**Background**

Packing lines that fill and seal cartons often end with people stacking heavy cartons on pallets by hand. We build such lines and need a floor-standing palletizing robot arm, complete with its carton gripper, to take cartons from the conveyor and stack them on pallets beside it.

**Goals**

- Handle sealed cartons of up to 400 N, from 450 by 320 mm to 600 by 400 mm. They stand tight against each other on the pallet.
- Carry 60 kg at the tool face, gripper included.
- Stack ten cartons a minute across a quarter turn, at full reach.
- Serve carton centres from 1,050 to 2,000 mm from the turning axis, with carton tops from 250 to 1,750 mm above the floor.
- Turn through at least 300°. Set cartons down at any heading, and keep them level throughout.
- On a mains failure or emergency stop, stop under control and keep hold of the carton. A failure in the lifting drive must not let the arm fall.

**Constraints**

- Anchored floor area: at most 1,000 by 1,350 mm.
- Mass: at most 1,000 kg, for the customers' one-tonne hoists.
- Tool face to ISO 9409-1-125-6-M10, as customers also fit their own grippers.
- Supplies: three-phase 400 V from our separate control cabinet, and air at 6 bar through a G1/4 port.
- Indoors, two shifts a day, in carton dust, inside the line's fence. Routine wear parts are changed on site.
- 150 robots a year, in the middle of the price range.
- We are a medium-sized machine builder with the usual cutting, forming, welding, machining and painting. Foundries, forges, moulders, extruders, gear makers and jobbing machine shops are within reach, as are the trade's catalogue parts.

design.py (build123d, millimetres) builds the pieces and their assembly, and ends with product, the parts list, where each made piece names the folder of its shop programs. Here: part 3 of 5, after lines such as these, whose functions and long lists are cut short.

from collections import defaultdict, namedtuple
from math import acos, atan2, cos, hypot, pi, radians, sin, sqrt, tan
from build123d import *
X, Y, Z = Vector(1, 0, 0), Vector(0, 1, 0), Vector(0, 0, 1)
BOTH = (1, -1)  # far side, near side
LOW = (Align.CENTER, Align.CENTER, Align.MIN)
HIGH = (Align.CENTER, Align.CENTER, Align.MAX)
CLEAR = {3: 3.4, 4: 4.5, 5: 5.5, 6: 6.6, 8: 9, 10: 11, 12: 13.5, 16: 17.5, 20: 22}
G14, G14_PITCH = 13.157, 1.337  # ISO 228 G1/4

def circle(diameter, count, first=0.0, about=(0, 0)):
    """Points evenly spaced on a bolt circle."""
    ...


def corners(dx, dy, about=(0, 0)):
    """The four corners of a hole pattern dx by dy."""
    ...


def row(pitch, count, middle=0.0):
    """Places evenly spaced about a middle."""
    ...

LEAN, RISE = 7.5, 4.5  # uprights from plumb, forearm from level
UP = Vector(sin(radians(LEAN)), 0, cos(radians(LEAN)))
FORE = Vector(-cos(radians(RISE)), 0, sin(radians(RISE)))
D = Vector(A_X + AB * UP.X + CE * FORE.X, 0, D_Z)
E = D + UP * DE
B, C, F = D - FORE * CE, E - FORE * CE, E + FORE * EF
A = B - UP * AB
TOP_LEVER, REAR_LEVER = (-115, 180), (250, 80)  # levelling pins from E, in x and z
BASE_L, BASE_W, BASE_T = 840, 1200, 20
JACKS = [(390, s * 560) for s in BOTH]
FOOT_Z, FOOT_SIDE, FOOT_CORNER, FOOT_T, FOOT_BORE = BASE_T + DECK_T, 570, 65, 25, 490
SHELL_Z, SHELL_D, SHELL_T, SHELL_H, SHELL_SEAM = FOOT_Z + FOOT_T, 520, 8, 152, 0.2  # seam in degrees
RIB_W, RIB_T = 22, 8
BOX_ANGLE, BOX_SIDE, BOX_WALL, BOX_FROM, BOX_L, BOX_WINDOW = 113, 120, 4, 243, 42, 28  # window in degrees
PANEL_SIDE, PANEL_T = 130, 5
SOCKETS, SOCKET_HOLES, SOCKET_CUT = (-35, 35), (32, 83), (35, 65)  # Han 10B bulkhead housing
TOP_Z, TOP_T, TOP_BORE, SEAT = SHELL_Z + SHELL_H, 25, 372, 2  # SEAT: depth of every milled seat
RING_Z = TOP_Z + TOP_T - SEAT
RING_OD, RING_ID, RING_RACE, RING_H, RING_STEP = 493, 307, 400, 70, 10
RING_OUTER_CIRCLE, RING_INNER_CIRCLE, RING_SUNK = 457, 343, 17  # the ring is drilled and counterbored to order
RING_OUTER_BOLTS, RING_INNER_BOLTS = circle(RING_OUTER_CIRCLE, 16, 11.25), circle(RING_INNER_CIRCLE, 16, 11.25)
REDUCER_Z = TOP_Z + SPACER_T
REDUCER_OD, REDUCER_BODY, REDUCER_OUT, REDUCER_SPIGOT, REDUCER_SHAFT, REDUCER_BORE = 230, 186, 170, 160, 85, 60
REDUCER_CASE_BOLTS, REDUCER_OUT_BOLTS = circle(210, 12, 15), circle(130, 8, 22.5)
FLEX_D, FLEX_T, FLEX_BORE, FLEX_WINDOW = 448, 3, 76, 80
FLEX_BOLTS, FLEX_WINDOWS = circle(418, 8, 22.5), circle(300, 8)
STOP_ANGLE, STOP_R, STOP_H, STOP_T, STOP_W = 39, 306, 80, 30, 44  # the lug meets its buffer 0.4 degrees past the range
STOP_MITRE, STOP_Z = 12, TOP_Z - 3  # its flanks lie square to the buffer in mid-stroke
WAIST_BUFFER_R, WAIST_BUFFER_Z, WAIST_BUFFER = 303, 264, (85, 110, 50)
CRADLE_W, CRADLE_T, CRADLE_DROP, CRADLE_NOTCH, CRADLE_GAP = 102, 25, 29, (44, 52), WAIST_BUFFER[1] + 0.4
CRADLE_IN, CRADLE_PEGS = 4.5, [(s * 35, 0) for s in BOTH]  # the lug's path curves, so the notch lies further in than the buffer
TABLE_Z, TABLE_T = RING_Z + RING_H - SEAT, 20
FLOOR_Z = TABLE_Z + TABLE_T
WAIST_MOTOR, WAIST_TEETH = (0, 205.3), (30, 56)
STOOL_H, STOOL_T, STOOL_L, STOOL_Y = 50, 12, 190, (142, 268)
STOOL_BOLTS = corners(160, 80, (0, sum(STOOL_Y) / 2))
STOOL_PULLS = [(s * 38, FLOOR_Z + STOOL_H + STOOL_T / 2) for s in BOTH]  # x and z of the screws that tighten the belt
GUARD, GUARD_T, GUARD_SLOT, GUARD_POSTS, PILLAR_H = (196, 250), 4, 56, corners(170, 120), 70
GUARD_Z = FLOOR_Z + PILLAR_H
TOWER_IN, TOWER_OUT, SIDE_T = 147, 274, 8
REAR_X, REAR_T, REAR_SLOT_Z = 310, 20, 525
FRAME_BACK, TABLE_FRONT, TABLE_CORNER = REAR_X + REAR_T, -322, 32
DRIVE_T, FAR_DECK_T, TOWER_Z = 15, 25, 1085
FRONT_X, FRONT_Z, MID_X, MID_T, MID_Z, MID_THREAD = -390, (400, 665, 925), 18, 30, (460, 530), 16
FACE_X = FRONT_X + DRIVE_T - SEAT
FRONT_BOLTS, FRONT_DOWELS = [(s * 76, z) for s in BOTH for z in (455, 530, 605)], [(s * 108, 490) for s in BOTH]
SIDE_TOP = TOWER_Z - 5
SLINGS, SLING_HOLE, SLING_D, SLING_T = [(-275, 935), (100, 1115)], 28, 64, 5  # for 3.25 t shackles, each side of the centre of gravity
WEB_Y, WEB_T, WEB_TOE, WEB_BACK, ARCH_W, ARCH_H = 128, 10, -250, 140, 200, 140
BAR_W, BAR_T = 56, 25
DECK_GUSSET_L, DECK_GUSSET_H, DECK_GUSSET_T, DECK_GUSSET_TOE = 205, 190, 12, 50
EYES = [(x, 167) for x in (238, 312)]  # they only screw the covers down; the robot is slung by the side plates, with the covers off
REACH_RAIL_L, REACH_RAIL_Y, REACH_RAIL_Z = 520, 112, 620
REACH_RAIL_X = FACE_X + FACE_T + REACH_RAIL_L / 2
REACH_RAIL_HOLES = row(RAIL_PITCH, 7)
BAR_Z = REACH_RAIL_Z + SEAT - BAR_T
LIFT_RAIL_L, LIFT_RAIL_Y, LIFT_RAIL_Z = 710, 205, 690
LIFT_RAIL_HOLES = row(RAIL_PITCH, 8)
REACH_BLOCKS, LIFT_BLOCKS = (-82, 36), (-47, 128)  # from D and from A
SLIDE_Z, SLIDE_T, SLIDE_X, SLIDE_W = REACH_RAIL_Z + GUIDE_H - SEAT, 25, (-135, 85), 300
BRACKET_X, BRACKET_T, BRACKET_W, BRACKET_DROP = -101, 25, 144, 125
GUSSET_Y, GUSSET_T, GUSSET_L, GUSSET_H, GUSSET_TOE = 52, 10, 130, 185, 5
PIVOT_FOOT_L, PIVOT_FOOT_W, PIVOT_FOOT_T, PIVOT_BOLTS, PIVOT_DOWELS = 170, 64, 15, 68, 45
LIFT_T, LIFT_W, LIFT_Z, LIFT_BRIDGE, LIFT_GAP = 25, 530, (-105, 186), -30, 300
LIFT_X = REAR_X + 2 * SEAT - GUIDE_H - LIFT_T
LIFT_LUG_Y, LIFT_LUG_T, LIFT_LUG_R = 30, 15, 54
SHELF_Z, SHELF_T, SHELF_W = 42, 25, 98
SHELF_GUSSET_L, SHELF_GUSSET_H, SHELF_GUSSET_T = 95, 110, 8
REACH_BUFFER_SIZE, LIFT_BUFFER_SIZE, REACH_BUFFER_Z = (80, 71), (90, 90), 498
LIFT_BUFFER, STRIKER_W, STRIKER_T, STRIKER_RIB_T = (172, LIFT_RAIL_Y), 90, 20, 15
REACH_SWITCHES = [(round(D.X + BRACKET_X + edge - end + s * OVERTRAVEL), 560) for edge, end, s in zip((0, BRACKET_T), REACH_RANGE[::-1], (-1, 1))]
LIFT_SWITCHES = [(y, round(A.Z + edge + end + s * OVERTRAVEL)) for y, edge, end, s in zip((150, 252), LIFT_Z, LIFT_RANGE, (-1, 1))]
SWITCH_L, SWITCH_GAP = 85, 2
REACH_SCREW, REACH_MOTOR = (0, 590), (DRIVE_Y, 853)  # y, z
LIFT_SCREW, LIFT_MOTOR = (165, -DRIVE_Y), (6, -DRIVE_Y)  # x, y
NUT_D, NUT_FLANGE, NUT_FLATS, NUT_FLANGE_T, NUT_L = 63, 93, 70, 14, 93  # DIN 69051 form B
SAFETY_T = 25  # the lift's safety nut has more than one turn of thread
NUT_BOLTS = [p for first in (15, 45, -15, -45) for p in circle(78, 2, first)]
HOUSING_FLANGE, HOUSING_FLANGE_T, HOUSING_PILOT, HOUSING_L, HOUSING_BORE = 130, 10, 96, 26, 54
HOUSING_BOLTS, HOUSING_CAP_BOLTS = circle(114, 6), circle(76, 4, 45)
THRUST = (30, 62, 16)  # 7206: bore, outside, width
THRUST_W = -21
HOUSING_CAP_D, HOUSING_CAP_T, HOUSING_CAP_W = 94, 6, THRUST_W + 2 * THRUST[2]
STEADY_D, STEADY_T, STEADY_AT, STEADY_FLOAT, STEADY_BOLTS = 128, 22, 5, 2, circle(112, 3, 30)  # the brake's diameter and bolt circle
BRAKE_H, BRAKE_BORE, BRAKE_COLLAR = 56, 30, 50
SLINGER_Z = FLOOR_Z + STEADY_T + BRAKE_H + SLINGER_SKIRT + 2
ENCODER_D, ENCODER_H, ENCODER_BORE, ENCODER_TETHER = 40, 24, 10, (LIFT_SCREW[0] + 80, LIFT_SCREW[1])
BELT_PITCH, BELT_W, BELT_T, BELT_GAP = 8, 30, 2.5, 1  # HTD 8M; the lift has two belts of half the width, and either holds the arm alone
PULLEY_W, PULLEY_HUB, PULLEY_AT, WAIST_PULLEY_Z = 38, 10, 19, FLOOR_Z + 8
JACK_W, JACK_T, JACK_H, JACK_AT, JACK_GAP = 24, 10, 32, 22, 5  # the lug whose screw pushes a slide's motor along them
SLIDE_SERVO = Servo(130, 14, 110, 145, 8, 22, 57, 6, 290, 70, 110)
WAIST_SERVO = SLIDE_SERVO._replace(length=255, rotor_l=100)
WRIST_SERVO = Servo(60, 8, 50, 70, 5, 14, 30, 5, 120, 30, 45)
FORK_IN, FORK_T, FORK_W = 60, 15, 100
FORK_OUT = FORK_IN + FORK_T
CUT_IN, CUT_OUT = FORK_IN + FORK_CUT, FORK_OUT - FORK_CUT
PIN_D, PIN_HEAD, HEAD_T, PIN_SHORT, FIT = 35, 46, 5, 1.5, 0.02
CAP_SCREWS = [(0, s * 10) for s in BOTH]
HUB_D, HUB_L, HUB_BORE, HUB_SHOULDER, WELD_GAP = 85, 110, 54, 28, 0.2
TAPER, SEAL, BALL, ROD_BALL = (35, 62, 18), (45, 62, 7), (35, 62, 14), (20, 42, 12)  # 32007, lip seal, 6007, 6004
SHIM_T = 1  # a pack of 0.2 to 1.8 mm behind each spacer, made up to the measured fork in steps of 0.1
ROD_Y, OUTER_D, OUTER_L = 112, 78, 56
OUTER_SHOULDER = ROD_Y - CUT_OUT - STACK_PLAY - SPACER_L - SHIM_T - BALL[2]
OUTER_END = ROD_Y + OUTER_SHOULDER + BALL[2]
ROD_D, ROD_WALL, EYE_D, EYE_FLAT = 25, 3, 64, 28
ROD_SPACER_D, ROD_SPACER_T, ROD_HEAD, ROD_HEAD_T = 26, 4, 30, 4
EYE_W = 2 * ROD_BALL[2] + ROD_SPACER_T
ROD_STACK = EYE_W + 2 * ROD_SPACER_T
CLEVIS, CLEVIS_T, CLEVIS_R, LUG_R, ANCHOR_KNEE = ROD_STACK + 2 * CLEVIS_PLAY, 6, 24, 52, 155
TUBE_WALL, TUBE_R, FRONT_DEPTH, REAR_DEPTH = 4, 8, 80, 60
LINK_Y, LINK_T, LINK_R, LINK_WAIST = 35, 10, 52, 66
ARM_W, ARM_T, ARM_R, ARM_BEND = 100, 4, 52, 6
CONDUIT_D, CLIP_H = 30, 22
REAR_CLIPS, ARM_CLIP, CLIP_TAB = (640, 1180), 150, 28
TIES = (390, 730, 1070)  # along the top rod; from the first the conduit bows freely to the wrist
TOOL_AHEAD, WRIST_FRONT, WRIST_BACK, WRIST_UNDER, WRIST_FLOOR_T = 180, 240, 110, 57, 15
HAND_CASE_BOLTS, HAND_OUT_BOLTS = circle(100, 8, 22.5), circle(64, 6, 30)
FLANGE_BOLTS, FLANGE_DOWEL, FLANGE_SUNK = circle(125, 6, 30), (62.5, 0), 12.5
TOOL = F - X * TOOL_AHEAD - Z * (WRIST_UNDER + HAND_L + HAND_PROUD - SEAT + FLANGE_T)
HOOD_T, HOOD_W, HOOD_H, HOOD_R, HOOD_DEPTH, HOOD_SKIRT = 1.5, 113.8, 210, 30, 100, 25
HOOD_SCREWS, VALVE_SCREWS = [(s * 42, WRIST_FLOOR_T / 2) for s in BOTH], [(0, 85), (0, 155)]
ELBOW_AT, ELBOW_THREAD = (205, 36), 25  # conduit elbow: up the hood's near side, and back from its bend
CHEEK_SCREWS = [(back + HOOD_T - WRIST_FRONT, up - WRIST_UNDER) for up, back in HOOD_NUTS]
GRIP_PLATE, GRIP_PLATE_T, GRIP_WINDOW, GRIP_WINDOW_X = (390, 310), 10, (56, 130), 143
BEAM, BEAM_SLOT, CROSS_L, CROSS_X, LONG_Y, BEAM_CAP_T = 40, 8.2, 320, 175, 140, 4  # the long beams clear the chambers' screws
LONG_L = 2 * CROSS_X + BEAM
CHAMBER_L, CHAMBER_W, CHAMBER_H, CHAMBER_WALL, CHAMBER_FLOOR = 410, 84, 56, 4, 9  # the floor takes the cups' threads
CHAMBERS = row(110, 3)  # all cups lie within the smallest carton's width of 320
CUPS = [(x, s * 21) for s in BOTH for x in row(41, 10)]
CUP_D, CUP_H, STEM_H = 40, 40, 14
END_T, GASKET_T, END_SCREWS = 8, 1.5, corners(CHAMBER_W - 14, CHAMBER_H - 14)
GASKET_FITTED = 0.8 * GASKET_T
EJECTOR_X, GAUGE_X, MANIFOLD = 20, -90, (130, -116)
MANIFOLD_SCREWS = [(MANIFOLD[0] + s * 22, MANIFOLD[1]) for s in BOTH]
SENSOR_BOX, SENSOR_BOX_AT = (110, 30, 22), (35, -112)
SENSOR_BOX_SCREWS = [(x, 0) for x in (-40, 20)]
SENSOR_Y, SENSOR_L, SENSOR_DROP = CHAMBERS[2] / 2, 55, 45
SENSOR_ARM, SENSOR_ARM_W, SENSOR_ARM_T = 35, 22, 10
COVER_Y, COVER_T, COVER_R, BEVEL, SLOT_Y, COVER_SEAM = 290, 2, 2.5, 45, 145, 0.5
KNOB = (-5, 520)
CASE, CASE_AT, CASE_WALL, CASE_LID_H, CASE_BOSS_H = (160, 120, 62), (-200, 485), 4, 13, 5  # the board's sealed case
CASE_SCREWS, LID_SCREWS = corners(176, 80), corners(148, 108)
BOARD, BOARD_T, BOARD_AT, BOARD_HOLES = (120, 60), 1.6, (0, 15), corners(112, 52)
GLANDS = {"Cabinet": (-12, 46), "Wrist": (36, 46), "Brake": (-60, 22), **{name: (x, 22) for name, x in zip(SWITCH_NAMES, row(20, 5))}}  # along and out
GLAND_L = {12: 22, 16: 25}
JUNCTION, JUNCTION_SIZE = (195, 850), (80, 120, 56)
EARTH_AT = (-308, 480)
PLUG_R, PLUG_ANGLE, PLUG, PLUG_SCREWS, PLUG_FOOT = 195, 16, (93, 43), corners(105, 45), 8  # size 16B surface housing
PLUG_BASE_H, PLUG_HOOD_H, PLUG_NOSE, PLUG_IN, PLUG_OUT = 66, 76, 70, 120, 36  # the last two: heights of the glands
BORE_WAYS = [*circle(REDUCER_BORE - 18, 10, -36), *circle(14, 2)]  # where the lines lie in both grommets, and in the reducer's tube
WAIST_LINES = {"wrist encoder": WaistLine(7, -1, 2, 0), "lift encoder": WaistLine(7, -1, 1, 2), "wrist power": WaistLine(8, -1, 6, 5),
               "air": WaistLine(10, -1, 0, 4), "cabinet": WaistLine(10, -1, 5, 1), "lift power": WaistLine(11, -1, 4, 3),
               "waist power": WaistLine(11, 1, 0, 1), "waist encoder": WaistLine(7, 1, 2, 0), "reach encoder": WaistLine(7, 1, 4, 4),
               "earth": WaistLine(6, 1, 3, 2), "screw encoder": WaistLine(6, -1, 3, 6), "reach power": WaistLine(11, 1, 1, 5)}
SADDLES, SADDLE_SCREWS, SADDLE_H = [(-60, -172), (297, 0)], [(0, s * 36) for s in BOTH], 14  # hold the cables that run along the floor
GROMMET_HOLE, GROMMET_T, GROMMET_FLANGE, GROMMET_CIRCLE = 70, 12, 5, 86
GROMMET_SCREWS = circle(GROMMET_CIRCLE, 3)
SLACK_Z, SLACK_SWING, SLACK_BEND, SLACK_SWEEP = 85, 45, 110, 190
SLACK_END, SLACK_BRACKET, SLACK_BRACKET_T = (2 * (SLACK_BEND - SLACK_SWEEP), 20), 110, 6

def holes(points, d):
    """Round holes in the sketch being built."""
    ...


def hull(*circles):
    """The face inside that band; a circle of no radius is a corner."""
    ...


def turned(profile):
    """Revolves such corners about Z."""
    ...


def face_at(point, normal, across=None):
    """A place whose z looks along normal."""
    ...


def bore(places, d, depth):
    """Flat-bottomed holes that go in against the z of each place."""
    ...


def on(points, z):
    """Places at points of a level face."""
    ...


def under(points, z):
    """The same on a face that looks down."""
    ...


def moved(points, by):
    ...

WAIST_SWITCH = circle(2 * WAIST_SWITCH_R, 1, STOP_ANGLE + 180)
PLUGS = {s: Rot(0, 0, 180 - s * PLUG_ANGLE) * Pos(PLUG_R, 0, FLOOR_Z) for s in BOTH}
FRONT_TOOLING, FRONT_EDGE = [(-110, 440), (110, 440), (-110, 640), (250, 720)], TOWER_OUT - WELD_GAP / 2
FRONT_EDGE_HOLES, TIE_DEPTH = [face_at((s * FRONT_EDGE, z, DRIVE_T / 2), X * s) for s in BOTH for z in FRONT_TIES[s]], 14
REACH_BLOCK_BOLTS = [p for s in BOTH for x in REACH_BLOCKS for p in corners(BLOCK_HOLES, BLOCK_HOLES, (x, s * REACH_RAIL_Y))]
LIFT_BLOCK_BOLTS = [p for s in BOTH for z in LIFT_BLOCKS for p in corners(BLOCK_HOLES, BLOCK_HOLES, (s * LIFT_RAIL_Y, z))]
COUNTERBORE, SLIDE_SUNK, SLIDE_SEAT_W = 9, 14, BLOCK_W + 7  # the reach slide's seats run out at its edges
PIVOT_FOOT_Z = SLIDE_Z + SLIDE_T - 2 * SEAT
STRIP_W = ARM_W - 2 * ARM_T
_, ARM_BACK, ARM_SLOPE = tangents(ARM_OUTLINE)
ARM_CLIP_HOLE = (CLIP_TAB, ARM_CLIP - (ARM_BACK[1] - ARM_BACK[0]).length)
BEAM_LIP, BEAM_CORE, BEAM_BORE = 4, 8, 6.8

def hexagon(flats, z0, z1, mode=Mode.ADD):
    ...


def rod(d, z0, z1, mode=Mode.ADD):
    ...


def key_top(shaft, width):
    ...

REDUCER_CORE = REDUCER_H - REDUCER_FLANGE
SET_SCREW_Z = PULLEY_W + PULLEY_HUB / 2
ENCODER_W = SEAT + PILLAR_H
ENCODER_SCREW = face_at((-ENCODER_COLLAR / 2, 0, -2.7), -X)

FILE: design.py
def make_cable_saddle():
    with BuildPart() as part:
        with BuildSketch():
            RectangleRounded(14, 86, 3)
            holes(SADDLE_SCREWS, CLEAR[5])
        extrude(amount=SADDLE_H)
        Box(14, 56, 10, align=LOW, mode=Mode.SUBTRACT)
    return part.part


def case_shell(high):
    """A die-cast tray, with a post in each corner."""
    length, w, _ = CASE
    with BuildSketch() as outside:
        RectangleRounded(length, w, 5)
    extrude(outside.sketch, high)
    with BuildSketch(Plane.XY.offset(CASE_WALL)) as inside:
        Rectangle(length - 2 * CASE_WALL, w - 2 * CASE_WALL)
        holes(LID_SCREWS, 12)
    extrude(inside.sketch, high, mode=Mode.SUBTRACT)


GLAND_PLACES = {name: face_at((x, -CASE[1] / 2, z), -Y) for name, (x, z) in GLANDS.items()}
GLAND_SIZES = {name: 16 if name == "Cabinet" else 12 for name in GLANDS}
BOARD_SCREWS, BOARD_Z = moved(BOARD_HOLES, BOARD_AT), CASE_WALL + CASE_BOSS_H


def make_board_case():
    with BuildPart() as part:
        case_shell(CASE[2])
        with BuildSketch():
            RectangleRounded(CASE[0] + 32, CASE[1] - 24, 5)
            holes(CASE_SCREWS, CLEAR[5])
        extrude(amount=CASE_WALL)
        with Locations(*on(BOARD_SCREWS, 0)):
            Cylinder(3, BOARD_Z, align=LOW)
        bore(on(BOARD_SCREWS, BOARD_Z), 3, 6)
        bore(on(LID_SCREWS, CASE[2]), 4, 10)
        for name, at in GLAND_PLACES.items():
            bore([at], GLAND_SIZES[name], CASE_WALL)
    return part.part


def make_board_case_lid():
    with BuildPart() as part:
        case_shell(CASE_LID_H)
        bore(under(LID_SCREWS, 0), CLEAR[4], CASE_LID_H)
    return part.part


def make_cable_gland(d, flats, grip):
    with BuildPart() as part:
        turned([(0, -8), (d, -8), (d, 5.5), (1.12 * flats, 5.5), (1.12 * flats, GLAND_L[d], 2.5), (0, GLAND_L[d])])
        hexagon(flats, 0, 3.5)
        rod(grip, -8, GLAND_L[d], Mode.SUBTRACT)
    return part.part


def make_earth_lug():
    """A ring terminal; its barrel points to -y."""
    with BuildPart() as part:
        with BuildSketch():
            add(hull((0, -14, 3), (0, 0, 6)))
            holes([(0, 0)], 6.4)
        extrude(amount=1)
        with Locations(face_at((0, -12, 4), -Y)):
            Cylinder(3.8, 12, align=LOW)
    return part.part


def make_cable_grommet():
    """One at each end of the waist's loop grips each cable, so that no twist reaches a plug."""
    with BuildPart() as part:
        turned([(0, -GROMMET_FLANGE), (100, -GROMMET_FLANGE, 1), (100, 0), (GROMMET_HOLE - 1, 0), (GROMMET_HOLE - 1, GROMMET_T, 1), (0, GROMMET_T)])
        bore(on(GROMMET_SCREWS, 0), CLEAR[5], GROMMET_FLANGE)
        for way, line in zip(BORE_WAYS, WAIST_LINES.values()):
            bore(on([way], GROMMET_T), line.d, 2 * GROMMET_T)
    return part.part


def make_conduit_clip():
    with BuildPart() as part:
        with Locations((CLIP_TAB / 2 - 2, 0)):
            Box(CLIP_TAB + 20, 16, 5, align=LOW)
        with Locations(Pos(0, 0, CLIP_H) * Rot(90, 0, 0)):
            Cylinder(CONDUIT_D / 2 + 4, 16)
            Cylinder(CONDUIT_D / 2 + 0.5, 16, mode=Mode.SUBTRACT)
        bore(on([(CLIP_TAB, 0)], 5), CLEAR[4], 5)
    return part.part


ON_ROD = (ROD_D + CONDUIT_D) / 2 + 0.5


def make_edge_trim():
    """Its origin lies on the edge that it grips."""
    with BuildPart() as part:
        with BuildSketch(Plane.XZ):
            with Locations((0, -4)):
                RectangleRounded(9, 16, 4)
            Rectangle(COVER_T, 12, align=(Align.CENTER, Align.MAX), mode=Mode.SUBTRACT)
        extrude(amount=SLOT_Y - 2, both=True)
    return part.part


def make_cable_tie():
    with BuildPart() as part:
        with BuildSketch():
            add(hull((0, 0, ROD_D / 2 + 1.5), (0, ON_ROD, CONDUIT_D / 2 + 2)))
            add(hull((0, 0, ROD_D / 2), (0, ON_ROD, CONDUIT_D / 2 + 0.5)), mode=Mode.SUBTRACT)
        extrude(amount=4.5, both=True)
    return part.part


ELBOW_OUTLETS = [(10, 43), (6, 28)]  # diameter and height of the air hose and of the valve's lead


def make_conduit_elbow():
    with BuildPart() as part:
        turned([(0, -10), (ELBOW_THREAD, -10), (ELBOW_THREAD, 0), (36, 0), (36, 56, 6), (0, 56)])
        with Locations(face_at((0, 0, 36), X)):
            Cylinder(18, 30, align=LOW)
            Cylinder(CONDUIT_D / 2 - 1, 30, align=LOW, mode=Mode.SUBTRACT)
        rod(CONDUIT_D, 3, 52, Mode.SUBTRACT)
        rod(20, -10, 3, Mode.SUBTRACT)
        for d, z in ELBOW_OUTLETS:
            bore([face_at((-18, 0, z), -X)], d, 18)
    return part.part


VALVE = (56, 110, 66)


def make_valve():
    w, length, high = VALVE
    with BuildPart() as part:
        Box(w, length, high - 30, align=LOW)
        with Locations((0, 20, high - 30)):
            Box(w - 10, length - 40, 30, align=LOW)
        with Locations((0, -35, high - 30)):
            Cylinder(17, 18, align=LOW)
        bore(under([(0, s * 35) for s in BOTH], 0), 5, 14)
    return part.part


def make_manifold():
    """Its inlet swivels."""
    with BuildPart() as part:
        Box(56, 20, 22, align=LOW)
        rod(16, 22, 30)
        bore(on(moved(MANIFOLD_SCREWS, [-v for v in MANIFOLD]), 22), CLEAR[5], 22)
    return part.part


def make_sensor_box():
    with BuildPart() as part:
        Box(*SENSOR_BOX, align=LOW)
        with Locations((SENSOR_BOX[0] / 2 - 10, 0, SENSOR_BOX[2])):
            Cylinder(7, 12, align=LOW)
        bore(on(SENSOR_BOX_SCREWS, SENSOR_BOX[2]), CLEAR[5], SENSOR_BOX[2])
    return part.part


def pipe_stud():
    rod(G14, -9, 0)
    hexagon(17, 0, 6)


def make_ejector():
    with BuildPart() as part:
        pipe_stud()
        with Locations((0, 0, 6)):
            Box(70, 26, 26, align=LOW)
        with Locations(face_at((-35, 0, 19), -X)):
            Cylinder(11, 35, align=LOW)
        rod(8, -9, 20, Mode.SUBTRACT)
    return part.part


def make_vacuum_switch():
    with BuildPart() as part:
        pipe_stud()
        with Locations((0, 0, 6)):
            Box(30, 30, 26, align=LOW)
    return part.part


def make_cup_stem():
    with BuildPart() as part:
        pipe_stud()
        rod(11, 6, STEM_H + 6)
        rod(5, -9, STEM_H + 6, Mode.SUBTRACT)
    return part.part


def make_suction_cup():
    outside = [(20, 0), (22, 5), (CUP_D - 2, 10), (24, 16), (CUP_D - 1, 22), (25, 28), (CUP_D, CUP_H)]
    inside = [(d - 4, z) for d, z in outside[2:]]
    with BuildPart() as part:
        turned([(d, z + STEM_H) for d, z in [(11, 0), *outside, *inside[::-1], (11, 7)]])
    return part.part


def make_slot_nut():
    with BuildPart() as part:
        Box(14, 22, 5.5, align=HIGH)
        rod(8, -5.5, 0, Mode.SUBTRACT)
    return part.part

def make_beam_cap():
    with BuildPart() as part:
        with BuildSketch():
            RectangleRounded(BEAM, BEAM, 4)
        extrude(amount=BEAM_CAP_T)
        rod(BEAM_BORE + 0.1, -10, 0)
    return part.part


def make_eye_bolt():
    with BuildPart() as part:
        turned([(0, -17), (10, -17, 0.6), (10, 0), (25, 0), (25, 4), (16, 9), (0, 9)])
        with Locations(Pos(0, 0, 23) * Rot(90, 0, 0)):
            Torus(17.5, 5)
    return part.part


def make_cover_knob():
    with BuildPart() as part:
        turned([(0, -16), (8, -16, 0.6), (8, 0), (22, 0), (20, 12), (50, 14), (50, 27, 3), (0, 27)])
        with PolarLocations(29, 6):
            Cylinder(8, 60, mode=Mode.SUBTRACT)
    return part.part


def make_standoff(d, flats, high):
    with BuildPart() as part:
        rod(d, -2 * d, 0)
        hexagon(flats, 0, high)
        rod(d, high - 2 * d - 1, high, Mode.SUBTRACT)
    return part.part


# ---------------------------------------------------------------- Where each copy goes, and in which order

places, bodies, joins = defaultdict(list), defaultdict(list), []


def copy_of(piece, body, at):
    places[piece].append(at)
    name = f"{piece}-{len(places[piece])}"
    bodies[body].append(name)
    return name


def join(kind, one, others):
    joins.extend([one, other, kind] for other in ([others] if isinstance(others, str) else others))


class Bench:
    """A sub-assembly on a body: its steps, in the order of the work."""

    def __init__(self, name, body):
        self.name, self.body, self.steps = name, body, []

    def step(self, names, way=None, travel=0, **how):
        self.steps.append({"put": names, **({"from": list(way), "travel": travel} if way else {}), **how})

    def put(self, piece, at, way=None, travel=0, body=None, **how):
        name = copy_of(piece, body or self.body, at)
        self.step([name], way, travel, **how)
        return name

    def each(self, piece, ats, travel, body=None, then=()):
        """Copies that go in against their own z, as screws do; then: the moves that bring them there, from the last one back."""
        names = [copy_of(piece, body or self.body, at) for at in ats]
        by_way = defaultdict(list)
        for name, at in zip(names, ats):
            by_way[tuple(round(v, 6) + 0.0 for v in Plane(at).z_dir)].append(name)
        for way, alike in by_way.items():
            if then:
                self.step(alike, path=[[v * travel for v in way], *then])
            else:
                self.step(alike, way, travel)
        return names

    def screws(self, d, length, ats, body=None, then=()):
        return self.each(f"Cap screw M{d}x{length}", ats, length + 5, body, then)

    def unit(self, parts, way=None, travel=0, **how):
        """The parts (piece, body, place) of one bought unit."""
        names = [copy_of(*part) for part in parts]
        self.step(names, way, travel, **how)
        return names

    def weld(self, piece, at, to, way, travel=150):
        name = self.put(piece, at, way, travel)
        join("weld", name, to)
        return name

    def fit(self, bench, way=None, travel=0, **how):
        self.steps.append({"group": bench.name, "steps": bench.steps})
        self.step(["@" + bench.name], way, travel, **how)


def upright(y, point=Vector(), angle=0.0):
    """A plate drawn in x and z, turned about a pivot; its thickness runs from y to the near side."""
    return Pos(point.X, y, point.Z) * Location(Plane.XZ) * Rot(0, 0, angle)


def flank(side, inner, t):
    """That y, for a plate whose inner face lies so far from the middle."""
    return inner + t if side > 0 else -inner


def athwart(x, y=0.0, z=0.0):
    """A plate drawn in y and z; its thickness runs to the rear."""
    return Pos(x, y, z) * Location(Plane.YZ)


def lever(point, arm):
    return point + Vector(arm[0], 0, arm[1])


def within(at, spots):
    return [at * spot for spot in spots]


FLIP = Rot(180, 0, 0)
STANDING, LYING = 90 - LEAN, -RISE
G, H, K, K0 = lever(F, TOP_LEVER), lever(E, TOP_LEVER), lever(E, REAR_LEVER), lever(D, REAR_LEVER)
PANEL = Rot(0, 0, BOX_ANGLE) * athwart(BOX_FROM + BOX_L, 0, SHELL_Z + SHELL_H / 2)
CASE_PLACE = upright(-WEB_Y - WEB_T, Vector(CASE_AT[0], 0, CASE_AT[1]))
BOARD_PLACE = CASE_PLACE * Pos(*BOARD_AT, BOARD_Z)
EARTH_PLACE = face_at((EARTH_AT[0], WEB_Y + WEB_T, EARTH_AT[1]), Y, -X)
JUNCTION_PLACE = athwart(FRAME_BACK, *JUNCTION)
HOOD = athwart(F.X - WRIST_FRONT - HOOD_T, 0, F.Z - WRIST_UNDER)
VALVE_PLACE = HOOD * Pos(0, sum(y for _, y in VALVE_SCREWS) / 2) * Rot(0, 180, 0)
ELBOW_PLACE = face_at((F.X - WRIST_FRONT + HOOD_T + ELBOW_AT[1], -HOOD_W / 2 - 2 * HOOD_T, F.Z - WRIST_UNDER + ELBOW_AT[0]), -Y, (X + Z * 1.5).normalized())
WRIST_FLOOR = Pos(TOOL.X, 0, F.Z - WRIST_UNDER)
MOTORS = {
    "waist": face_at((*WAIST_MOTOR, FLOOR_Z + STOOL_H + STOOL_T), -Z, -X),
    "reach": face_at((FRONT_X + DRIVE_T, *REACH_MOTOR), -X, -Z),
    "lift": face_at((*LIFT_MOTOR, TOWER_Z - DRIVE_T), Z, -X),
    "wrist": WRIST_FLOOR * face_at((0, 0, WRIST_FLOOR_T), -Z, X),
}
SCREWS = {"reach": face_at((FRONT_X + SEAT, *REACH_SCREW), -X), "lift": Pos(*LIFT_SCREW, TOWER_Z - SEAT)}
MOTOR_JACKS = {axis: MOTORS[axis] * face_at((s * SLIDE_SERVO.flange / 2, 0, -JACK_AT), X * s, -Y * s) for axis, s in (("reach", 1), ("lift", -1))}
ENCODER_PLACE = SCREWS["lift"] * Pos(0, 0, ENCODER_W)
WAIST_STOP = Rot(0, 0, STOP_ANGLE + 180) * Pos(WAIST_BUFFER_R, 0, WAIST_BUFFER_Z)
TURNING_GROMMET = Pos(0, 0, GUARD_Z + GUARD_T) * FLIP
SLACK_PLACE = face_at((*SLACK_END, SLACK_Z), Y, Z)
FIXED_GROMMET = SLACK_PLACE * Rot(0, 0, SLACK_SWING)
SWITCHES = [*[face_at((x, -BRACKET_W / 2 - SWITCH_GAP, z), -Y) for x, z in REACH_SWITCHES],
            *[face_at((LIFT_X + LIFT_T + SWITCH_GAP, y, z), X) for y, z in LIFT_SWITCHES],
            Pos(*WAIST_SWITCH[0], RING_Z + SWITCH_GAP)]
ARM = upright(0, E, LYING)
ARM_TOP = ARM * Location(Plane(ARM_BACK[1], x_dir=Z, z_dir=Z.cross(ARM_BACK[1] - ARM_BACK[0])))
CLIPS = [*[upright(0, A, STANDING) * face_at((x, -REAR_DEPTH / 2, 0), -Y, -Z) for x in REAR_CLIPS],
         ARM_TOP * Pos(0, ARM_CLIP_HOLE[1]) * FLIP]
TIE_PLACES = [face_at(G - FORE * x - Y * ROD_Y, -FORE, Y) for x in TIES]
CHAMBER_TOP = TOOL.Z - GRIP_PLATE_T - 2 * BEAM
SENSOR_ARMS = [face_at((TOOL.X + s * CROSS_X, -s * SENSOR_Y, CHAMBER_TOP), -Z, -X * s) for s in BOTH]
SENSORS = [at * Pos(SENSOR_ARM, 0, SENSOR_DROP) * FLIP for at in SENSOR_ARMS]
SENSOR_BOX_PLACE = Pos(TOOL) * Pos(SENSOR_BOX_AT)
AIR_PLUG = face_at((-215, 395, FOOT_Z + 15), X)


def bearing(bench, name, at, hub, inner_body, way):
    """Pressed into that hub; with none, it slides in its seat."""
    outer, inner = bench.unit([(name + " outer ring", bench.body, at), (name + " inner ring", inner_body, at)], way, 60)
    if hub:
        join("press", outer, hub)
    return inner


def spacer(bench, at, body):
    """The shim pack against a bearing's inner ring, and the spacer, whose chamfer leads the fork on."""
    bench.each("Shim pack", [at], 20, body)
    bench.each("Seal spacer", [at * Pos(0, 0, SHIM_T)], 20, body)


def fill_hub(bench, hub, at, pin_body):
    """Tapered bearings, their preload sleeve, lip seals and spacers."""
    for s in BOTH:
        end = face_at(at.position, Y * s)
        bearing(bench, "Pivot bearing", end * Pos(0, 0, HUB_SHOULDER), hub, pin_body, Y * s)
        if s > 0:
            bench.put("Preload sleeve", end, -Y, 90, pin_body)
        join("press", bench.put("Lip seal", end * Pos(0, 0, HUB_L / 2 - SEAL[2]), Y * s, 20), hub)
        spacer(bench, end * Pos(0, 0, HUB_SHOULDER + TAPER[2]), pin_body)
    bench.each("Grease nipple", [at * face_at(X * HUB_D / 2, X)], 25)


def fill_outer_hub(bench, hub, point, side):
    middle = point + Y * side * ROD_Y
    for s in BOTH:
        end = face_at(middle, Y * s)
        bearing(bench, "Outer bearing", end * Pos(0, 0, OUTER_SHOULDER), hub, "front upright", Y * s)
        if s > 0:
            bench.put("Outer sleeve", end, -Y, 45, "front upright")
    spacer(bench, face_at(middle, -Y * side) * Pos(0, 0, OUTER_SHOULDER + BALL[2]), "front upright")


def cap_pin(bench, piece, at, screws, body):
    bench.put(piece, at, Plane(at).z_dir, 6, body)
    bench.each("Countersunk screw M6x16, thread lock", within(at, on(screws, HEAD_T)), 20, body)


def pin(bench, piece, point, body, far=CUT_OUT, near=CUT_OUT, capped=True):
    bench.put(piece, face_at(point + Y * far, Y), Y, far + near + 5, body)
    if capped:
        cap_pin(bench, "Pin cap", face_at(point - Y * near, -Y), CAP_SCREWS, body)


def rod_pin(bench, point, body):
    half = CLEVIS / 2 + CLEVIS_T
    bench.put("Rod pin", face_at(point - Y * (ROD_Y + half), -Y), -Y, 2 * half + 2, body)
    cap_pin(bench, "Rod cap", face_at(point - Y * (ROD_Y - half), Y), [(0, 0)], body)


def grommet(bench, at):
    bench.put("Cable grommet", at, -Plane(at).z_dir, 20)
    bench.screws(5, 10, within(at, under(GROMMET_SCREWS, -GROMMET_FLANGE)))


def base():
    b = Bench("base", "base")
    frame = b.put("Base frame", Pos())
    deck = b.weld("Base deck", Pos(0, 0, BASE_T), frame, Z)
    b.weld("Cable bracket", SLACK_PLACE, deck, Z)
    b.each("Jack screw", on(JACKS, 120), 25)
    grommet(b, FIXED_GROMMET)
    return b


def pedestal():
    b = Bench("pedestal", "base")
    foot = b.put("Foot flange", Pos(0, 0, FOOT_Z))
    shell = b.weld("Pedestal shell", Pos(0, 0, SHELL_Z), foot, Z)
    for k in range(4):
        b.weld("Pedestal rib", Rot(0, 0, 90 * k) * upright(RIB_T / 2, Vector(SHELL_D / 2, 0, SHELL_Z)), [foot, shell], Z, 160)
    out = Plane(PANEL).z_dir
    box = b.weld("Connector box", PANEL * Pos(0, 0, -BOX_L), shell, out)
    b.weld("Connector plate", PANEL, box, out)
    top = b.weld("Pedestal top", Pos(0, 0, TOP_Z), shell, Z)
    b.weld("Stop lug", Rot(0, 0, STOP_ANGLE) * Pos(STOP_R, 0, STOP_Z), top, Z)
    for x in SOCKETS:
        b.each("Socket", [PANEL * Pos(x, 0, PANEL_T)], 30)
        b.screws(4, 10, within(PANEL, on(corners(*SOCKET_HOLES, (x, 0)), PANEL_T + 4)))
    b.each("Air inlet", [PANEL * Pos(0, 0, PANEL_T)], 45)
    b.unit([("Slewing inner ring", "turret", Pos(0, 0, RING_Z)), ("Slewing outer ring", "base", Pos(0, 0, RING_Z))], Z, 100)
    b.screws(16, 65, on(RING_OUTER_BOLTS, RING_Z + RING_H - RING_STEP - RING_SUNK))
    return b


def waist_stop(bench, table):
    """The buffer hangs on four screws, and is changed from below."""
    for s in BOTH:
        bench.weld("Buffer cradle", WAIST_STOP * upright(flank(s, CRADLE_GAP / 2, CRADLE_T)), table, -Z)
    bench.put("Waist buffer", WAIST_STOP, -Z, 80)
    bench.each("Buffer screw", [WAIST_STOP * face_at((x, s * (CRADLE_GAP / 2 + CRADLE_T), z), Y * s) for s in BOTH for x, z in CRADLE_PEGS], 75)


def turning_frame():
    """The weldment; it lies on its back while pedestal, reducer and flex plate are bolted on through the pedestal's open foot."""
    b = Bench("turning frame", "turret")
    table = b.put("Turntable", Pos(0, 0, TABLE_Z))
    rear = b.weld("Rear plate", athwart(REAR_X), table, Z)
    webs = [b.weld("Frame web", upright(flank(s, WEB_Y, WEB_T)), table, Z, 300) for s in BOTH]
    b.weld("Middle bulkhead", athwart(MID_X), webs, Z, 200)
    face = b.weld("Front flange", athwart(FACE_X), webs, -X)
    for s, web in zip(BOTH, webs):
        b.weld("Rail bar", Pos(REACH_RAIL_X, s * REACH_RAIL_Y, BAR_Z) * Rot(0, 0, 90), [web, face], Z, 350)
    sides = [b.weld("Side plate", upright(flank(s, TOWER_OUT, SIDE_T)), [table, rear], Y * s) for s in BOTH]
    for s, piece, t, side in zip(BOTH, ("Far deck", "Lift deck"), (FAR_DECK_T, DRIVE_T), sides):
        deck = b.weld(piece, Pos(0, 0, TOWER_Z - t), [rear, side], Z)
        for x, y in EYES:
            b.weld("Eye post", Pos(x, s * y, TOWER_Z), deck, Z)
        b.weld("Cover pad", face_at((KNOB[0], s * (TOWER_OUT + SIDE_T), KNOB[1]), Y * s), side, Y * s)
        for x, z in SLINGS:
            b.weld("Lifting eye", face_at((x, s * (TOWER_OUT + SIDE_T), z), Y * s), side, Y * s)
    b.weld("Deck gusset", upright(DECK_GUSSET_T - SLOT_Y, Vector(FRAME_BACK, 0, SIDE_TOP)), [deck, rear], Y)
    b.weld("Tension lug", MOTOR_JACKS["lift"] * Pos(0, 0, JACK_GAP), deck, -Z)  # once the seats are cut
    waist_stop(b, table)
    join("press", face, b.each("Dowel 10x20", within(athwart(FRONT_X + DRIVE_T), under(FRONT_DOWELS, 11)), 20))
    b.fit(pedestal(), -Z, 100)
    b.screws(16, 60, under(RING_INNER_BOLTS, RING_Z + RING_STEP + RING_SUNK))
    reducer, flex = Pos(0, 0, REDUCER_Z), TOP_Z - FLEX_T
    b.unit([("Waist reducer case", "turret", reducer), ("Waist reducer output", "base", reducer),
            ("Waist reducer input", "waist input", reducer * Rot(0, 0, 180))], -Z, 360)
    b.screws(10, 35, under(REDUCER_CASE_BOLTS, REDUCER_Z + REDUCER_CORE))
    b.put("Reducer spacer", Pos(0, 0, TOP_Z), -Z, 200, "base")
    b.put("Flex plate", Pos(0, 0, flex), -Z, 200, "base")
    for d, length, bolts, washer in ((12, 45, REDUCER_OUT_BOLTS, 2.5), (10, 20, FLEX_BOLTS, 2)):  # the rim last, where the reducer has put it
        b.each(f"Washer M{d}", under(bolts, flex), 15, "base")
        b.screws(d, length, under(bolts, flex - washer), "base")
    return b


def front_bulkhead(main):
    b, at = Bench("front bulkhead", "turret"), athwart(FRONT_X)
    b.weld("Tension lug", MOTOR_JACKS["reach"] * Pos(0, 0, JACK_GAP), b.put("Front bulkhead", at), X)
    main.fit(b, -X, 80)
    main.screws(10, 35, within(at, under(FRONT_BOLTS, 0)))
    main.each("Button screw M8x20", [at * hole * Pos(0, 0, TOWER_OUT + SIDE_T - FRONT_EDGE) for hole in FRONT_EDGE_HOLES], 25)
    main.each("Reach buffer", [face_at((FRONT_X + DRIVE_T, 0, REACH_BUFFER_Z), X), face_at((MID_X, 0, REACH_BUFFER_Z), -X)], 20)


def key_on(bench, piece, at, body, shaft, key_w, screw_l, **way_in):
    """A pulley and the set screw that bears on its key."""
    bench.put(piece, at, body=body, **way_in)
    bench.each(f"Set screw M6x{screw_l}, thread lock", [at * face_at((key_top(shaft, key_w) + screw_l, 0, SET_SCREW_Z), X)], screw_l + 4, body)


def belt(bench, piece, motor_pulley, toward):
    """Hooked over the motor's pulley and slid on to the large one; a screw then draws the motor along its slots."""
    at = Plane(motor_pulley)
    bench.put(piece, face_at(at.origin, at.z_dir, (toward - at.origin).project_to_plane(Plane(Vector(), z_dir=at.z_dir)).normalized()), in_place="wound")


def motor_pulley(axis):
    return MOTORS[axis] * Pos(0, 0, MOTORS[axis].position.Z - WAIST_PULLEY_Z if axis == "waist" else DRIVE_T - SEAT + PULLEY_AT + PULLEY_W) * FLIP


def waist_drive(main):
    key_on(main, "Waist pulley", Pos(0, 0, WAIST_PULLEY_Z) * Rot(0, 0, 180), "waist input", REDUCER_SHAFT, 8, 12, path=[[0, 0, 60], [-200, 0, 0], [0, 0, 600]])
    b, m, at = Bench("waist motor", "turret"), WAIST_SERVO, MOTORS["waist"]
    b.unit([("Waist motor", "turret", at), ("Waist motor shaft", "waist rotor", at)])
    key_on(b, "Waist motor pulley", motor_pulley("waist"), "waist rotor", m.shaft, m.key, 8, way=-Z, travel=60)
    b.put("Waist motor plate", Pos(0, 0, FLOOR_Z + STOOL_H), -Z, 60)
    b.screws(8, 20, within(at, under(circle(m.circle, 4, 45), -m.flange_t)))
    main.each("Motor spacer", on(STOOL_BOLTS, FLOOR_Z), 800)
    main.fit(b, Z, 800)
    belt(main, "Waist belt", motor_pulley("waist"), Vector())
    main.each("Button screw M6x30", [face_at((x, TOWER_OUT + SIDE_T, z), Y) for x, z in STOOL_PULLS], 35)
    main.each("Washer M10", on(STOOL_BOLTS, FLOOR_Z + STOOL_H + STOOL_T), 20)
    main.screws(10, 80, on(STOOL_BOLTS, FLOOR_Z + STOOL_H + STOOL_T + 2))
    for x, y in GUARD_POSTS:
        main.each("Pillar", on([(x, y)], FLOOR_Z), 20, then=[[0, -y, 0], [0, 0, 600]])
    b = Bench("belt guard", "turret")
    b.put("Belt guard", Pos(0, 0, GUARD_Z))
    grommet(b, TURNING_GROMMET)
    main.fit(b, path=[[0, 0, 15], [200, 0, 0], [0, 0, 170], [330, 0, 0]])
    main.screws(6, 10, on(GUARD_POSTS, GUARD_Z + GUARD_T))


def waist_plugs(main):
    """To change the waist belt, these hoods are unlatched, the guard is slid off and the motor lifted."""
    for at in PLUGS.values():
        then = [[0, 0, 125], [0, -at.position.Y / 3, 0], [0, 0, 700]]
        main.unit([("Waist socket", "turret", at), ("Waist plug", "turret", at * Pos(0, 0, PLUG_BASE_H))], path=then)
        main.screws(5, 20, within(at, on(PLUG_SCREWS, PLUG_FOOT)), then=[[0, 0, 50], *then])
    for at in SADDLES:
        then = [[0, -20, 0], [-100, 0, 0], [0, 0, 800]]
        main.each("Cable saddle", on([at], FLOOR_Z), 20, then=then)
        main.screws(5, 25, on(moved(SADDLE_SCREWS, at), FLOOR_Z + SADDLE_H), then=then)


def lift_guides(main):
    for s in BOTH:
        at = face_at((REAR_X + SEAT, s * LIFT_RAIL_Y, LIFT_RAIL_Z), -X, Z)
        main.unit([("Lift rail", "turret", at), *[("Lift rail block", "lift slide", at * Pos(A.Z + z - LIFT_RAIL_Z, 0)) for z in LIFT_BLOCKS]],
                  path=[[-90, 0, 0], [0, 0, -12], [-330, 0, 0], [0, 0, 800]])
        main.screws(8, 30, within(at, under([(x, 0) for x in LIFT_RAIL_HOLES], SEAT - REAR_T)))


def reach_guides(main):
    """The rails, and with them all switches."""
    for s in BOTH:
        at = Pos(REACH_RAIL_X, s * REACH_RAIL_Y, REACH_RAIL_Z)
        main.unit([("Reach rail", "turret", at), *[("Reach rail block", "reach slide", at * Pos(D.X + x - REACH_RAIL_X, 0)) for x in REACH_BLOCKS]],
                  path=[[0, 0, 100], [0, -s * 20, 0], [0, 0, 500]])
        main.screws(8, 35, within(at, under([(x, 0) for x in REACH_RAIL_HOLES], SEAT - BAR_T)), then=[[0, -s * 43, 0], [0, 0, 600]])
    nuts = [WEB_Y + WEB_T - BRACKET_W / 2] * 2 + [FRAME_BACK - LIFT_X - LIFT_T] * 2
    main.each("Proximity switch", SWITCHES, 90)
    main.each("Switch nut", [at * Pos(0, 0, z - SWITCH_GAP) for at, z in zip(SWITCHES, nuts)] + under(WAIST_SWITCH, TABLE_Z), 70)


def lift_slide(main):
    b = Bench("lift slide", "lift slide")
    at = athwart(LIFT_X, 0, A.Z)
    plate = b.put("Lift plate", at)
    lugs = [b.weld("Lift lug", upright(flank(s, LIFT_LUG_Y, LIFT_LUG_T), A), plate, -X) for s in BOTH]
    hub = b.weld("Pivot hub", upright(0, A, 180), lugs, Y)
    shelf = b.weld("Nut shelf", Pos(*LIFT_SCREW, A.Z + SHELF_Z), plate, -X)
    corner = Vector(LIFT_X, 0, A.Z + SHELF_Z + SHELF_T)
    for s in BOTH:
        b.weld("Shelf gusset", upright(LIFT_SCREW[1] + flank(s, SHELF_W / 2, SHELF_GUSSET_T), corner), [plate, shelf], -X)
    b.weld("Bridge doubler", at * Pos(0, 0, LIFT_T), plate, X)
    strikers = [b.weld("Buffer striker", Pos(*LIFT_BUFFER, A.Z + z - STRIKER_T / 2), plate, -X) for z in LIFT_BLOCKS]
    b.weld("Striker rib", upright(LIFT_BUFFER[1] + STRIKER_RIB_T / 2, A), [plate, *strikers], -X)
    fill_hub(b, hub, upright(0, A, 180), "rear upright")
    main.fit(b, path=[[-4, 0, 0], [0, 0, 300], [-365, 0, 0], [0, 0, 500]])
    for s, then in zip(BOTH, ([[-125, 0, 0], [0, 0, 800]], [[-330, 0, 0], [0, 0, 800]])):
        main.screws(8, 25, within(at, under([p for p in LIFT_BLOCK_BOLTS if p[0] * s > 0], COUNTERBORE)), b.body, then)
    main.each("Lift buffer", on([LIFT_BUFFER], FLOOR_Z) + under([LIFT_BUFFER], TOWER_Z - FAR_DECK_T), 20)


def reach_slide(main):
    b = Bench("reach slide", "reach slide")
    at = Pos(D.X, 0, SLIDE_Z)
    plate = b.put("Reach plate", at)
    bracket = b.weld("Nut bracket", athwart(D.X + BRACKET_X, *REACH_SCREW), plate, -Z)
    for s in BOTH:
        b.weld("Bracket gusset", upright(flank(s, GUSSET_Y, GUSSET_T), at.position + X * (BRACKET_X + BRACKET_T)), [plate, bracket], -Z)
    join("press", plate, b.each("Dowel 8x20", within(at, on(corners(2 * PIVOT_DOWELS, 2 * ROD_Y), SLIDE_T - SEAT - 10)), 20))
    main.fit(b, path=[[0, 0, 250], [-80, 0, 0], [0, 0, 400]])
    main.screws(8, 20, within(at, on(REACH_BLOCK_BOLTS, SLIDE_T - SLIDE_SUNK)), b.body)
    for s, lug, piece, name in ((1, "Pivot lug", "Floating hub", "far pivot block"), (-1, "Anchor lug", "Outer hub", "near pivot block")):
        block = Bench(name, b.body)
        foot = block.put("Pivot foot", Pos(D.X, s * ROD_Y, PIVOT_FOOT_Z))
        lugs = [block.weld(lug, upright(s * ROD_Y + flank(i, CLEVIS / 2, CLEVIS_T), D), foot, Z) for i in BOTH]
        hub = block.weld(piece, upright(s * ROD_Y, D), lugs, Y * s)
        fill_outer_hub(block, hub if s < 0 else None, D, s)
        main.fit(block, path=[[0, 0, 20], [0, -s * 20, 0], [0, 0, 480]])
        main.screws(12, 30, on([(D.X + i * PIVOT_BOLTS, s * ROD_Y) for i in BOTH], PIVOT_FOOT_Z + PIVOT_FOOT_T), b.body)


def short_link():
    b = Bench("short link", "short link")
    ats = [upright(0, D, LYING - 90), upright(0, B, LYING)]
    webs = [b.put("Link web", upright(flank(s, LINK_Y, LINK_T), D, LYING), Y * s, 50) for s in BOTH]
    hubs = [b.weld("Pivot hub", at, webs, Y) for at in ats]
    for hub, at, body in zip(hubs, ats, ("front upright", "rear upright")):
        fill_hub(b, hub, at, body)
    return b


def upright_link(name, tube, foot, head, lower, upper):
    b = Bench(name, name)
    tube = b.put(tube, upright(0, foot, STANDING))
    for s in BOTH:
        b.weld(lower, upright(flank(s, FORK_IN, FORK_T), foot, STANDING), tube, Y * s, 30)
        b.weld(upper, upright(flank(s, FORK_IN, FORK_T), head, STANDING + 180), tube, Y * s, 30)
    return b


def clip(bench, ats):
    bench.each("Conduit clip", ats, 20)
    bench.screws(4, 10, [at * Pos(CLIP_TAB, 0, 5) for at in ats])


def forearm():
    b = Bench("forearm", "forearm")
    bottom = b.put("Forearm bottom", ARM * Pos(0, -ARM_R) * Rot(-90, 0, 0))
    webs = [b.weld("Forearm web", upright(flank(s, STRIP_W / 2, ARM_T), E, LYING), bottom, Y * s, 30) for s in BOTH]
    ats = [upright(0, p, LYING + turn) for p, turn in ((C, 0), (E, -90), (F, 180))]
    hubs = [b.weld("Pivot hub", at, webs, Y) for at in ats]
    b.weld("Forearm top", ARM_TOP, webs, Z)
    for hub, at, body in zip(hubs, ats, ("rear upright", "front upright", "wrist bracket")):
        fill_hub(b, hub, at, body)
    clip(b, CLIPS[2:])
    return b


def levelling_rod(name, piece, ends):
    """ends: the point and the pin's body at each eye."""
    b = Bench(name, name)
    along = (ends[1][0] - ends[0][0]).normalized()
    tube = b.put(piece, face_at(ends[0][0] + along * EYE_FLAT - Y * ROD_Y, along, Y))
    eyes = [b.weld("Rod eye", face_at(point - Y * ROD_Y, Y, along * s), tube, -along * s, 30) for (point, _), s in zip(ends, BOTH)]
    for eye, (point, body) in zip(eyes, ends):
        for s in BOTH:
            end = face_at(point - Y * ROD_Y, Y * s)
            bearing(b, "Rod bearing", end * Pos(0, 0, ROD_SPACER_T / 2), eye, body, Y * s)
            if s > 0:
                b.put("Rod spacer", end * Pos(0, 0, -ROD_SPACER_T / 2), -Y, 25, body)
            b.put("Rod spacer", end * Pos(0, 0, EYE_W / 2), Y * s, 10, body)
    return b


def elbow_triangle():
    b = Bench("elbow triangle", "elbow triangle")
    hub = b.put("Outer hub", upright(-ROD_Y, E))
    for s in BOTH:
        b.weld("Elbow triangle", upright(flank(s, CLEVIS / 2, CLEVIS_T) - ROD_Y, E), hub, Y * s, 20)
    fill_outer_hub(b, hub, E, -1)
    b.fit(levelling_rod("top rod", "Top rod", [(G, "wrist bracket"), (H, b.body)]), Z, 100)
    rod_pin(b, H, b.body)
    return b


def wrist():
    b, m, at = Bench("wrist", "wrist bracket"), WRIST_SERVO, MOTORS["wrist"]
    floor = b.put("Wrist floor", WRIST_FLOOR)
    cheeks = [b.weld("Wrist cheek", upright(flank(s, FORK_IN, FORK_T), F), floor, Y * s, 30) for s in BOTH]
    b.weld("Wrist stud", face_at(G - Y * (ROD_Y - ROD_STACK / 2), -Y), cheeks, -Y, 180)
    b.unit([("Wrist reducer case", b.body, WRIST_FLOOR), ("Wrist reducer output", "gripper", WRIST_FLOOR), ("Wrist reducer input", "wrist rotor", WRIST_FLOOR)], -Z, 20)
    b.screws(5, 25, within(WRIST_FLOOR, on(HAND_CASE_BOLTS, WRIST_FLOOR_T)))
    b.unit([("Wrist motor", b.body, at), ("Wrist motor shaft", "wrist rotor", at)], Z, 300)
    b.screws(5, 20, within(at, under(circle(m.circle, 4, 45), -m.flange_t)))
    b.put("Tool flange", Pos(TOOL), -Z, 20, "gripper")
    b.screws(6, 16, within(Pos(TOOL), under(HAND_OUT_BOLTS, FLANGE_SUNK)), "gripper")
    hood = Bench("wrist hood", b.body)
    sheet = hood.put("Wrist hood", HOOD)
    sides = [face_at(lever(F, p) + Y * s * FORK_OUT, Y * s) for s in BOTH for p in CHEEK_SCREWS]
    join("press", sheet, hood.each("Clinch nut M5", [at * Pos(0, 0, HOOD_W / 2 + HOOD_T - FORK_OUT) * FLIP for at in sides], 10))
    hood.each("Vacuum valve", [VALVE_PLACE], 20)
    hood.each("Button screw M5x10", within(HOOD, on(VALVE_SCREWS, HOOD_T)), 15)
    hood.each("Conduit elbow", [ELBOW_PLACE], 20)
    hood.each("Elbow locknut", [ELBOW_PLACE * Pos(0, 0, -HOOD_T) * FLIP], 15)
    b.fit(hood, -X, 120)
    b.each("Button screw M5x10", within(HOOD, under(HOOD_SCREWS, 0)), 15)
    b.each("Button screw M5x20", sides, 25)
    return b


def linkage(main):
    rear = upright_link("rear upright", "Rear tube", A, C, "Heel fork", "Tail fork")
    clip(rear, CLIPS[:2])
    rear.fit(short_link(), FORE, 120)
    pin(rear, "Fork pin", B, rear.body)
    main.fit(rear, UP, 800)
    pin(main, "Fork pin", A, rear.body)
    main.fit(upright_link("front upright", "Front tube", D, E, "Front fork", "Front fork"), UP, 600)
    pin(main, "Reach pin", D, "front upright", OUTER_END, OUTER_END)
    main.fit(forearm(), UP, 150)
    pin(main, "Fork pin", C, rear.body)
    pin(main, "Elbow pin", E, "front upright", near=OUTER_END, capped=False)
    main.fit(wrist(), FORE, 120)
    pin(main, "Fork pin", F, "wrist bracket")
    main.fit(elbow_triangle(), -Y, 70)
    cap_pin(main, "Pin cap", face_at(E - Y * OUTER_END, -Y), CAP_SCREWS, "front upright")
    cap_pin(main, "Rod cap", face_at(G - Y * (ROD_Y + ROD_STACK / 2), -Y), [(0, 0)], "wrist bracket")
    main.fit(levelling_rod("rear rod", "Rear rod", [(K0, "reach slide"), (K, "elbow triangle")]), X, 250)
    rod_pin(main, K0, "reach slide")
    rod_pin(main, K, "elbow triangle")


def lift_screw_foot(main):
    """The steady bearing, and on it the brake that catches the arm when the screw's encoder shows that both belts have gone."""
    b, at, then = Bench("lift steady bearing", "turret"), Pos(*LIFT_SCREW, FLOOR_Z), [[0, 0, 70], [0, -200, 0]]
    b.put("Steady housing", at)
    inner = bearing(b, "Steady bearing", at * Pos(0, 0, STEADY_AT), None, "lift screw", Z)
    main.fit(b, path=[[0, 0, 40], *then])
    main.unit([("Screw brake", "turret", at * Pos(0, 0, STEADY_T)), ("Screw brake disc", "lift screw", at * Pos(0, 0, STEADY_T))], path=then)
    main.screws(6, 90, within(at, on(STEADY_BOLTS, STEADY_T + BRAKE_H)), then=then)
    return inner

def screw_drive(main, axis, nut, then):
    """The ball screw, its thrust bearings, the motor and the belts. The steady bearing's journal is k5, drawn at its nominal size"""
    at, title, spindle, m = SCREWS[axis], axis.title(), axis + " screw", SLIDE_SERVO
    out, b = Plane(at).z_dir, Bench(axis + " ball screw", spindle)
    safety = [("Safety nut", "lift slide", nut * Pos(0, 0, NUT_FLANGE_T))] if axis == "lift" else []
    grip = NUT_FLANGE_T + SAFETY_T * len(safety)
    screw, *_ = b.unit([(title + " screw", spindle, at), (title + " nut", axis + " slide", nut), *safety])
    if axis == "lift":
        join("press", b.put("Grease slinger", Pos(*LIFT_SCREW, SLINGER_Z), -Z, 100), screw)
    main.fit(b, out, 850)
    main.screws(8, grip + 16, within(nut, on(NUT_BOLTS, grip)), axis + " slide")
    b = Bench(axis + " thrust bearing", "turret")
    housing = b.put("Thrust housing", at)
    for k in range(2):
        bearing(b, "Thrust bearing", at * Pos(0, 0, THRUST_W + k * THRUST[2]), housing, spindle, out)
    main.fit(b, out, 130)
    main.screws(8, 25, within(at, on(HOUSING_BOLTS, HOUSING_FLANGE_T)))
    main.each("Bearing locknut", [at * Pos(0, 0, HOUSING_CAP_W)], 90, spindle)
    main.each("Thrust cap", [at * Pos(0, 0, HOUSING_CAP_W)], 90)
    main.each("Countersunk screw M6x16, thread lock", within(at, on(HOUSING_CAP_BOLTS, HOUSING_CAP_W + HOUSING_CAP_T)), 20)
    key_on(main, "Screw pulley", at * Pos(0, 0, PULLEY_AT), spindle, m.shaft, m.key, 8, way=out, travel=80)
    b = Bench(axis + " motor", "turret")
    b.unit([(title + " motor", "turret", MOTORS[axis]), (title + " motor shaft", axis + " rotor", MOTORS[axis])])
    key_on(b, "Motor pulley", motor_pulley(axis), axis + " rotor", m.shaft, m.key, 8, way=out, travel=55)
    main.fit(b, path=[list(-out * 70), *then])
    bolts = circle(m.circle, 4, 45)
    main.each("Cap screw M8x40", within(MOTORS[axis], under(bolts, -m.flange_t)), m.length + 30, then=then)
    main.each("Washer M8", within(MOTORS[axis], on(bolts, DRIVE_T)), 15)
    main.each("Nut M8", within(MOTORS[axis], on(bolts, DRIVE_T + 1.6)), 15)
    for aside in row(BELT_W / 2 + BELT_GAP, 2 if axis == "lift" else 1):
        belt(main, title + " belt", motor_pulley(axis) * Pos(0, 0, aside), at.position)
    b, jack = Bench(axis + " tension screw", "turret"), MOTOR_JACKS[axis]
    b.put("Tension screw", jack * Pos(0, 0, 25))
    b.put("Nut M6", jack * Pos(0, 0, JACK_GAP + JACK_T), -Plane(jack).z_dir, 25)
    main.fit(b, path=[list(Plane(jack).z_dir * 20), [0, -75 if jack.position.Y > 0 else 75, 0], [0, 0, 700]])
    return screw


def screw_encoder(main):
    main.each("Pillar", on([ENCODER_TETHER], TOWER_Z), 20)
    main.unit([("Screw encoder", "turret", ENCODER_PLACE), ("Screw encoder shaft", "lift screw", ENCODER_PLACE)], Z, 30)
    main.each("Set screw M3x6, thread lock", [ENCODER_PLACE * ENCODER_SCREW], 15, "lift screw")
    main.screws(6, 10, on([ENCODER_TETHER], TOWER_Z + PILLAR_H + 1))


def chamber(y, number):
    b = Bench(f"vacuum chamber {number}", "gripper")
    at = Pos(TOOL.X, y, CHAMBER_TOP - CHAMBER_H / 2)
    b.put("Vacuum chamber", at)
    for s in BOTH:
        end = at * face_at(X * s * CHAMBER_L / 2, X * s)
        b.each("Chamber gasket", [end], 10)
        b.each("Chamber end", [end * Pos(0, 0, GASKET_FITTED)], 10)
        b.screws(5, 20, within(end, on(END_SCREWS, GASKET_FITTED + END_T)))
    for cup in within(at, under(CUPS, -CHAMBER_H / 2)):
        b.unit([("Suction cup stem", b.body, cup), ("Suction cup", b.body, cup)], -Z, 15)
    b.each("Ejector", [at * Pos(EJECTOR_X, 0, CHAMBER_H / 2)], 15)
    b.each("Vacuum switch", [at * Pos(GAUGE_X, 0, CHAMBER_H / 2)], 15)
    return b


def gripper(main):
    top = Bench("gripper plate", "gripper")
    at = Pos(TOOL) * Pos(0, 0, -GRIP_PLATE_T)
    plate = top.put("Gripper plate", at)
    join("press", plate, top.each("Centring ring", [Pos(TOOL)], 15) + top.each("Dowel 10x20", [at * Pos(*FLANGE_DOWEL)], 15))
    top.each("Air manifold", [at * Pos(*MANIFOLD, GRIP_PLATE_T)], 15)
    top.screws(5, 30, within(at, on(MANIFOLD_SCREWS, GRIP_PLATE_T + 22)))
    top.each("Sensor box", [SENSOR_BOX_PLACE], 15)
    top.screws(5, 30, within(SENSOR_BOX_PLACE, on(SENSOR_BOX_SCREWS, SENSOR_BOX[2])))
    main.fit(top, -Z, 120)
    main.screws(10, 25, within(at, under(FLANGE_BOLTS, 0)), top.body)
    b = Bench("suction head", "gripper")
    for k, y in enumerate(CHAMBERS):
        b.fit(chamber(y, k + 1), Z, 150)
    crossings = corners(2 * CROSS_X, 2 * LONG_Y, (TOOL.X, 0))
    beams = []
    for s, arm, sensor in zip(BOTH, SENSOR_ARMS, SENSORS):
        x = TOOL.X + s * CROSS_X
        beams.append((b.put("Cross beam", face_at((x, 0, CHAMBER_TOP + BEAM / 2), -Y), Z, 60), CROSS_L))
        b.put("Slot nut", arm * Pos(0, 0, -BEAM_LIP), -Y * s, CROSS_L / 2)
        b.each("Sensor arm", [arm], 120)
        b.each("Cap screw M8x20", [arm * Pos(0, 0, SENSOR_ARM_T)], 120)
        b.each("Carton sensor", [sensor], 60)
        b.each("Switch nut", [sensor * Pos(0, 0, SENSOR_DROP)], 20)
        for i in BOTH:
            b.put("Slot nut", Pos(x, i * LONG_Y, CHAMBER_TOP + BEAM - BEAM_LIP), Y * i, CROSS_L / 2)
        b.each("Washer M8", on([(x, y) for y in CHAMBERS], CHAMBER_TOP + BEAM), 10)
        b.screws(8, 55, on([(x, y) for y in CHAMBERS], CHAMBER_TOP + BEAM + 1.6))
    beams += [(b.put("Long beam", face_at((TOOL.X, s * LONG_Y, CHAMBER_TOP + 1.5 * BEAM), X), Z, 30), LONG_L) for s in BOTH]
    for name, length in beams:
        piece, number = name.rsplit("-", 1)
        ends = [places[piece][int(number) - 1] * turn * Pos(0, 0, length / 2) for turn in (Pos(), FLIP)]
        join("press", name, b.each("Beam cap", ends, 15))
    main.fit(b, -Z, 50)
    main.screws(8, 60, on(crossings, TOOL.Z), b.body)
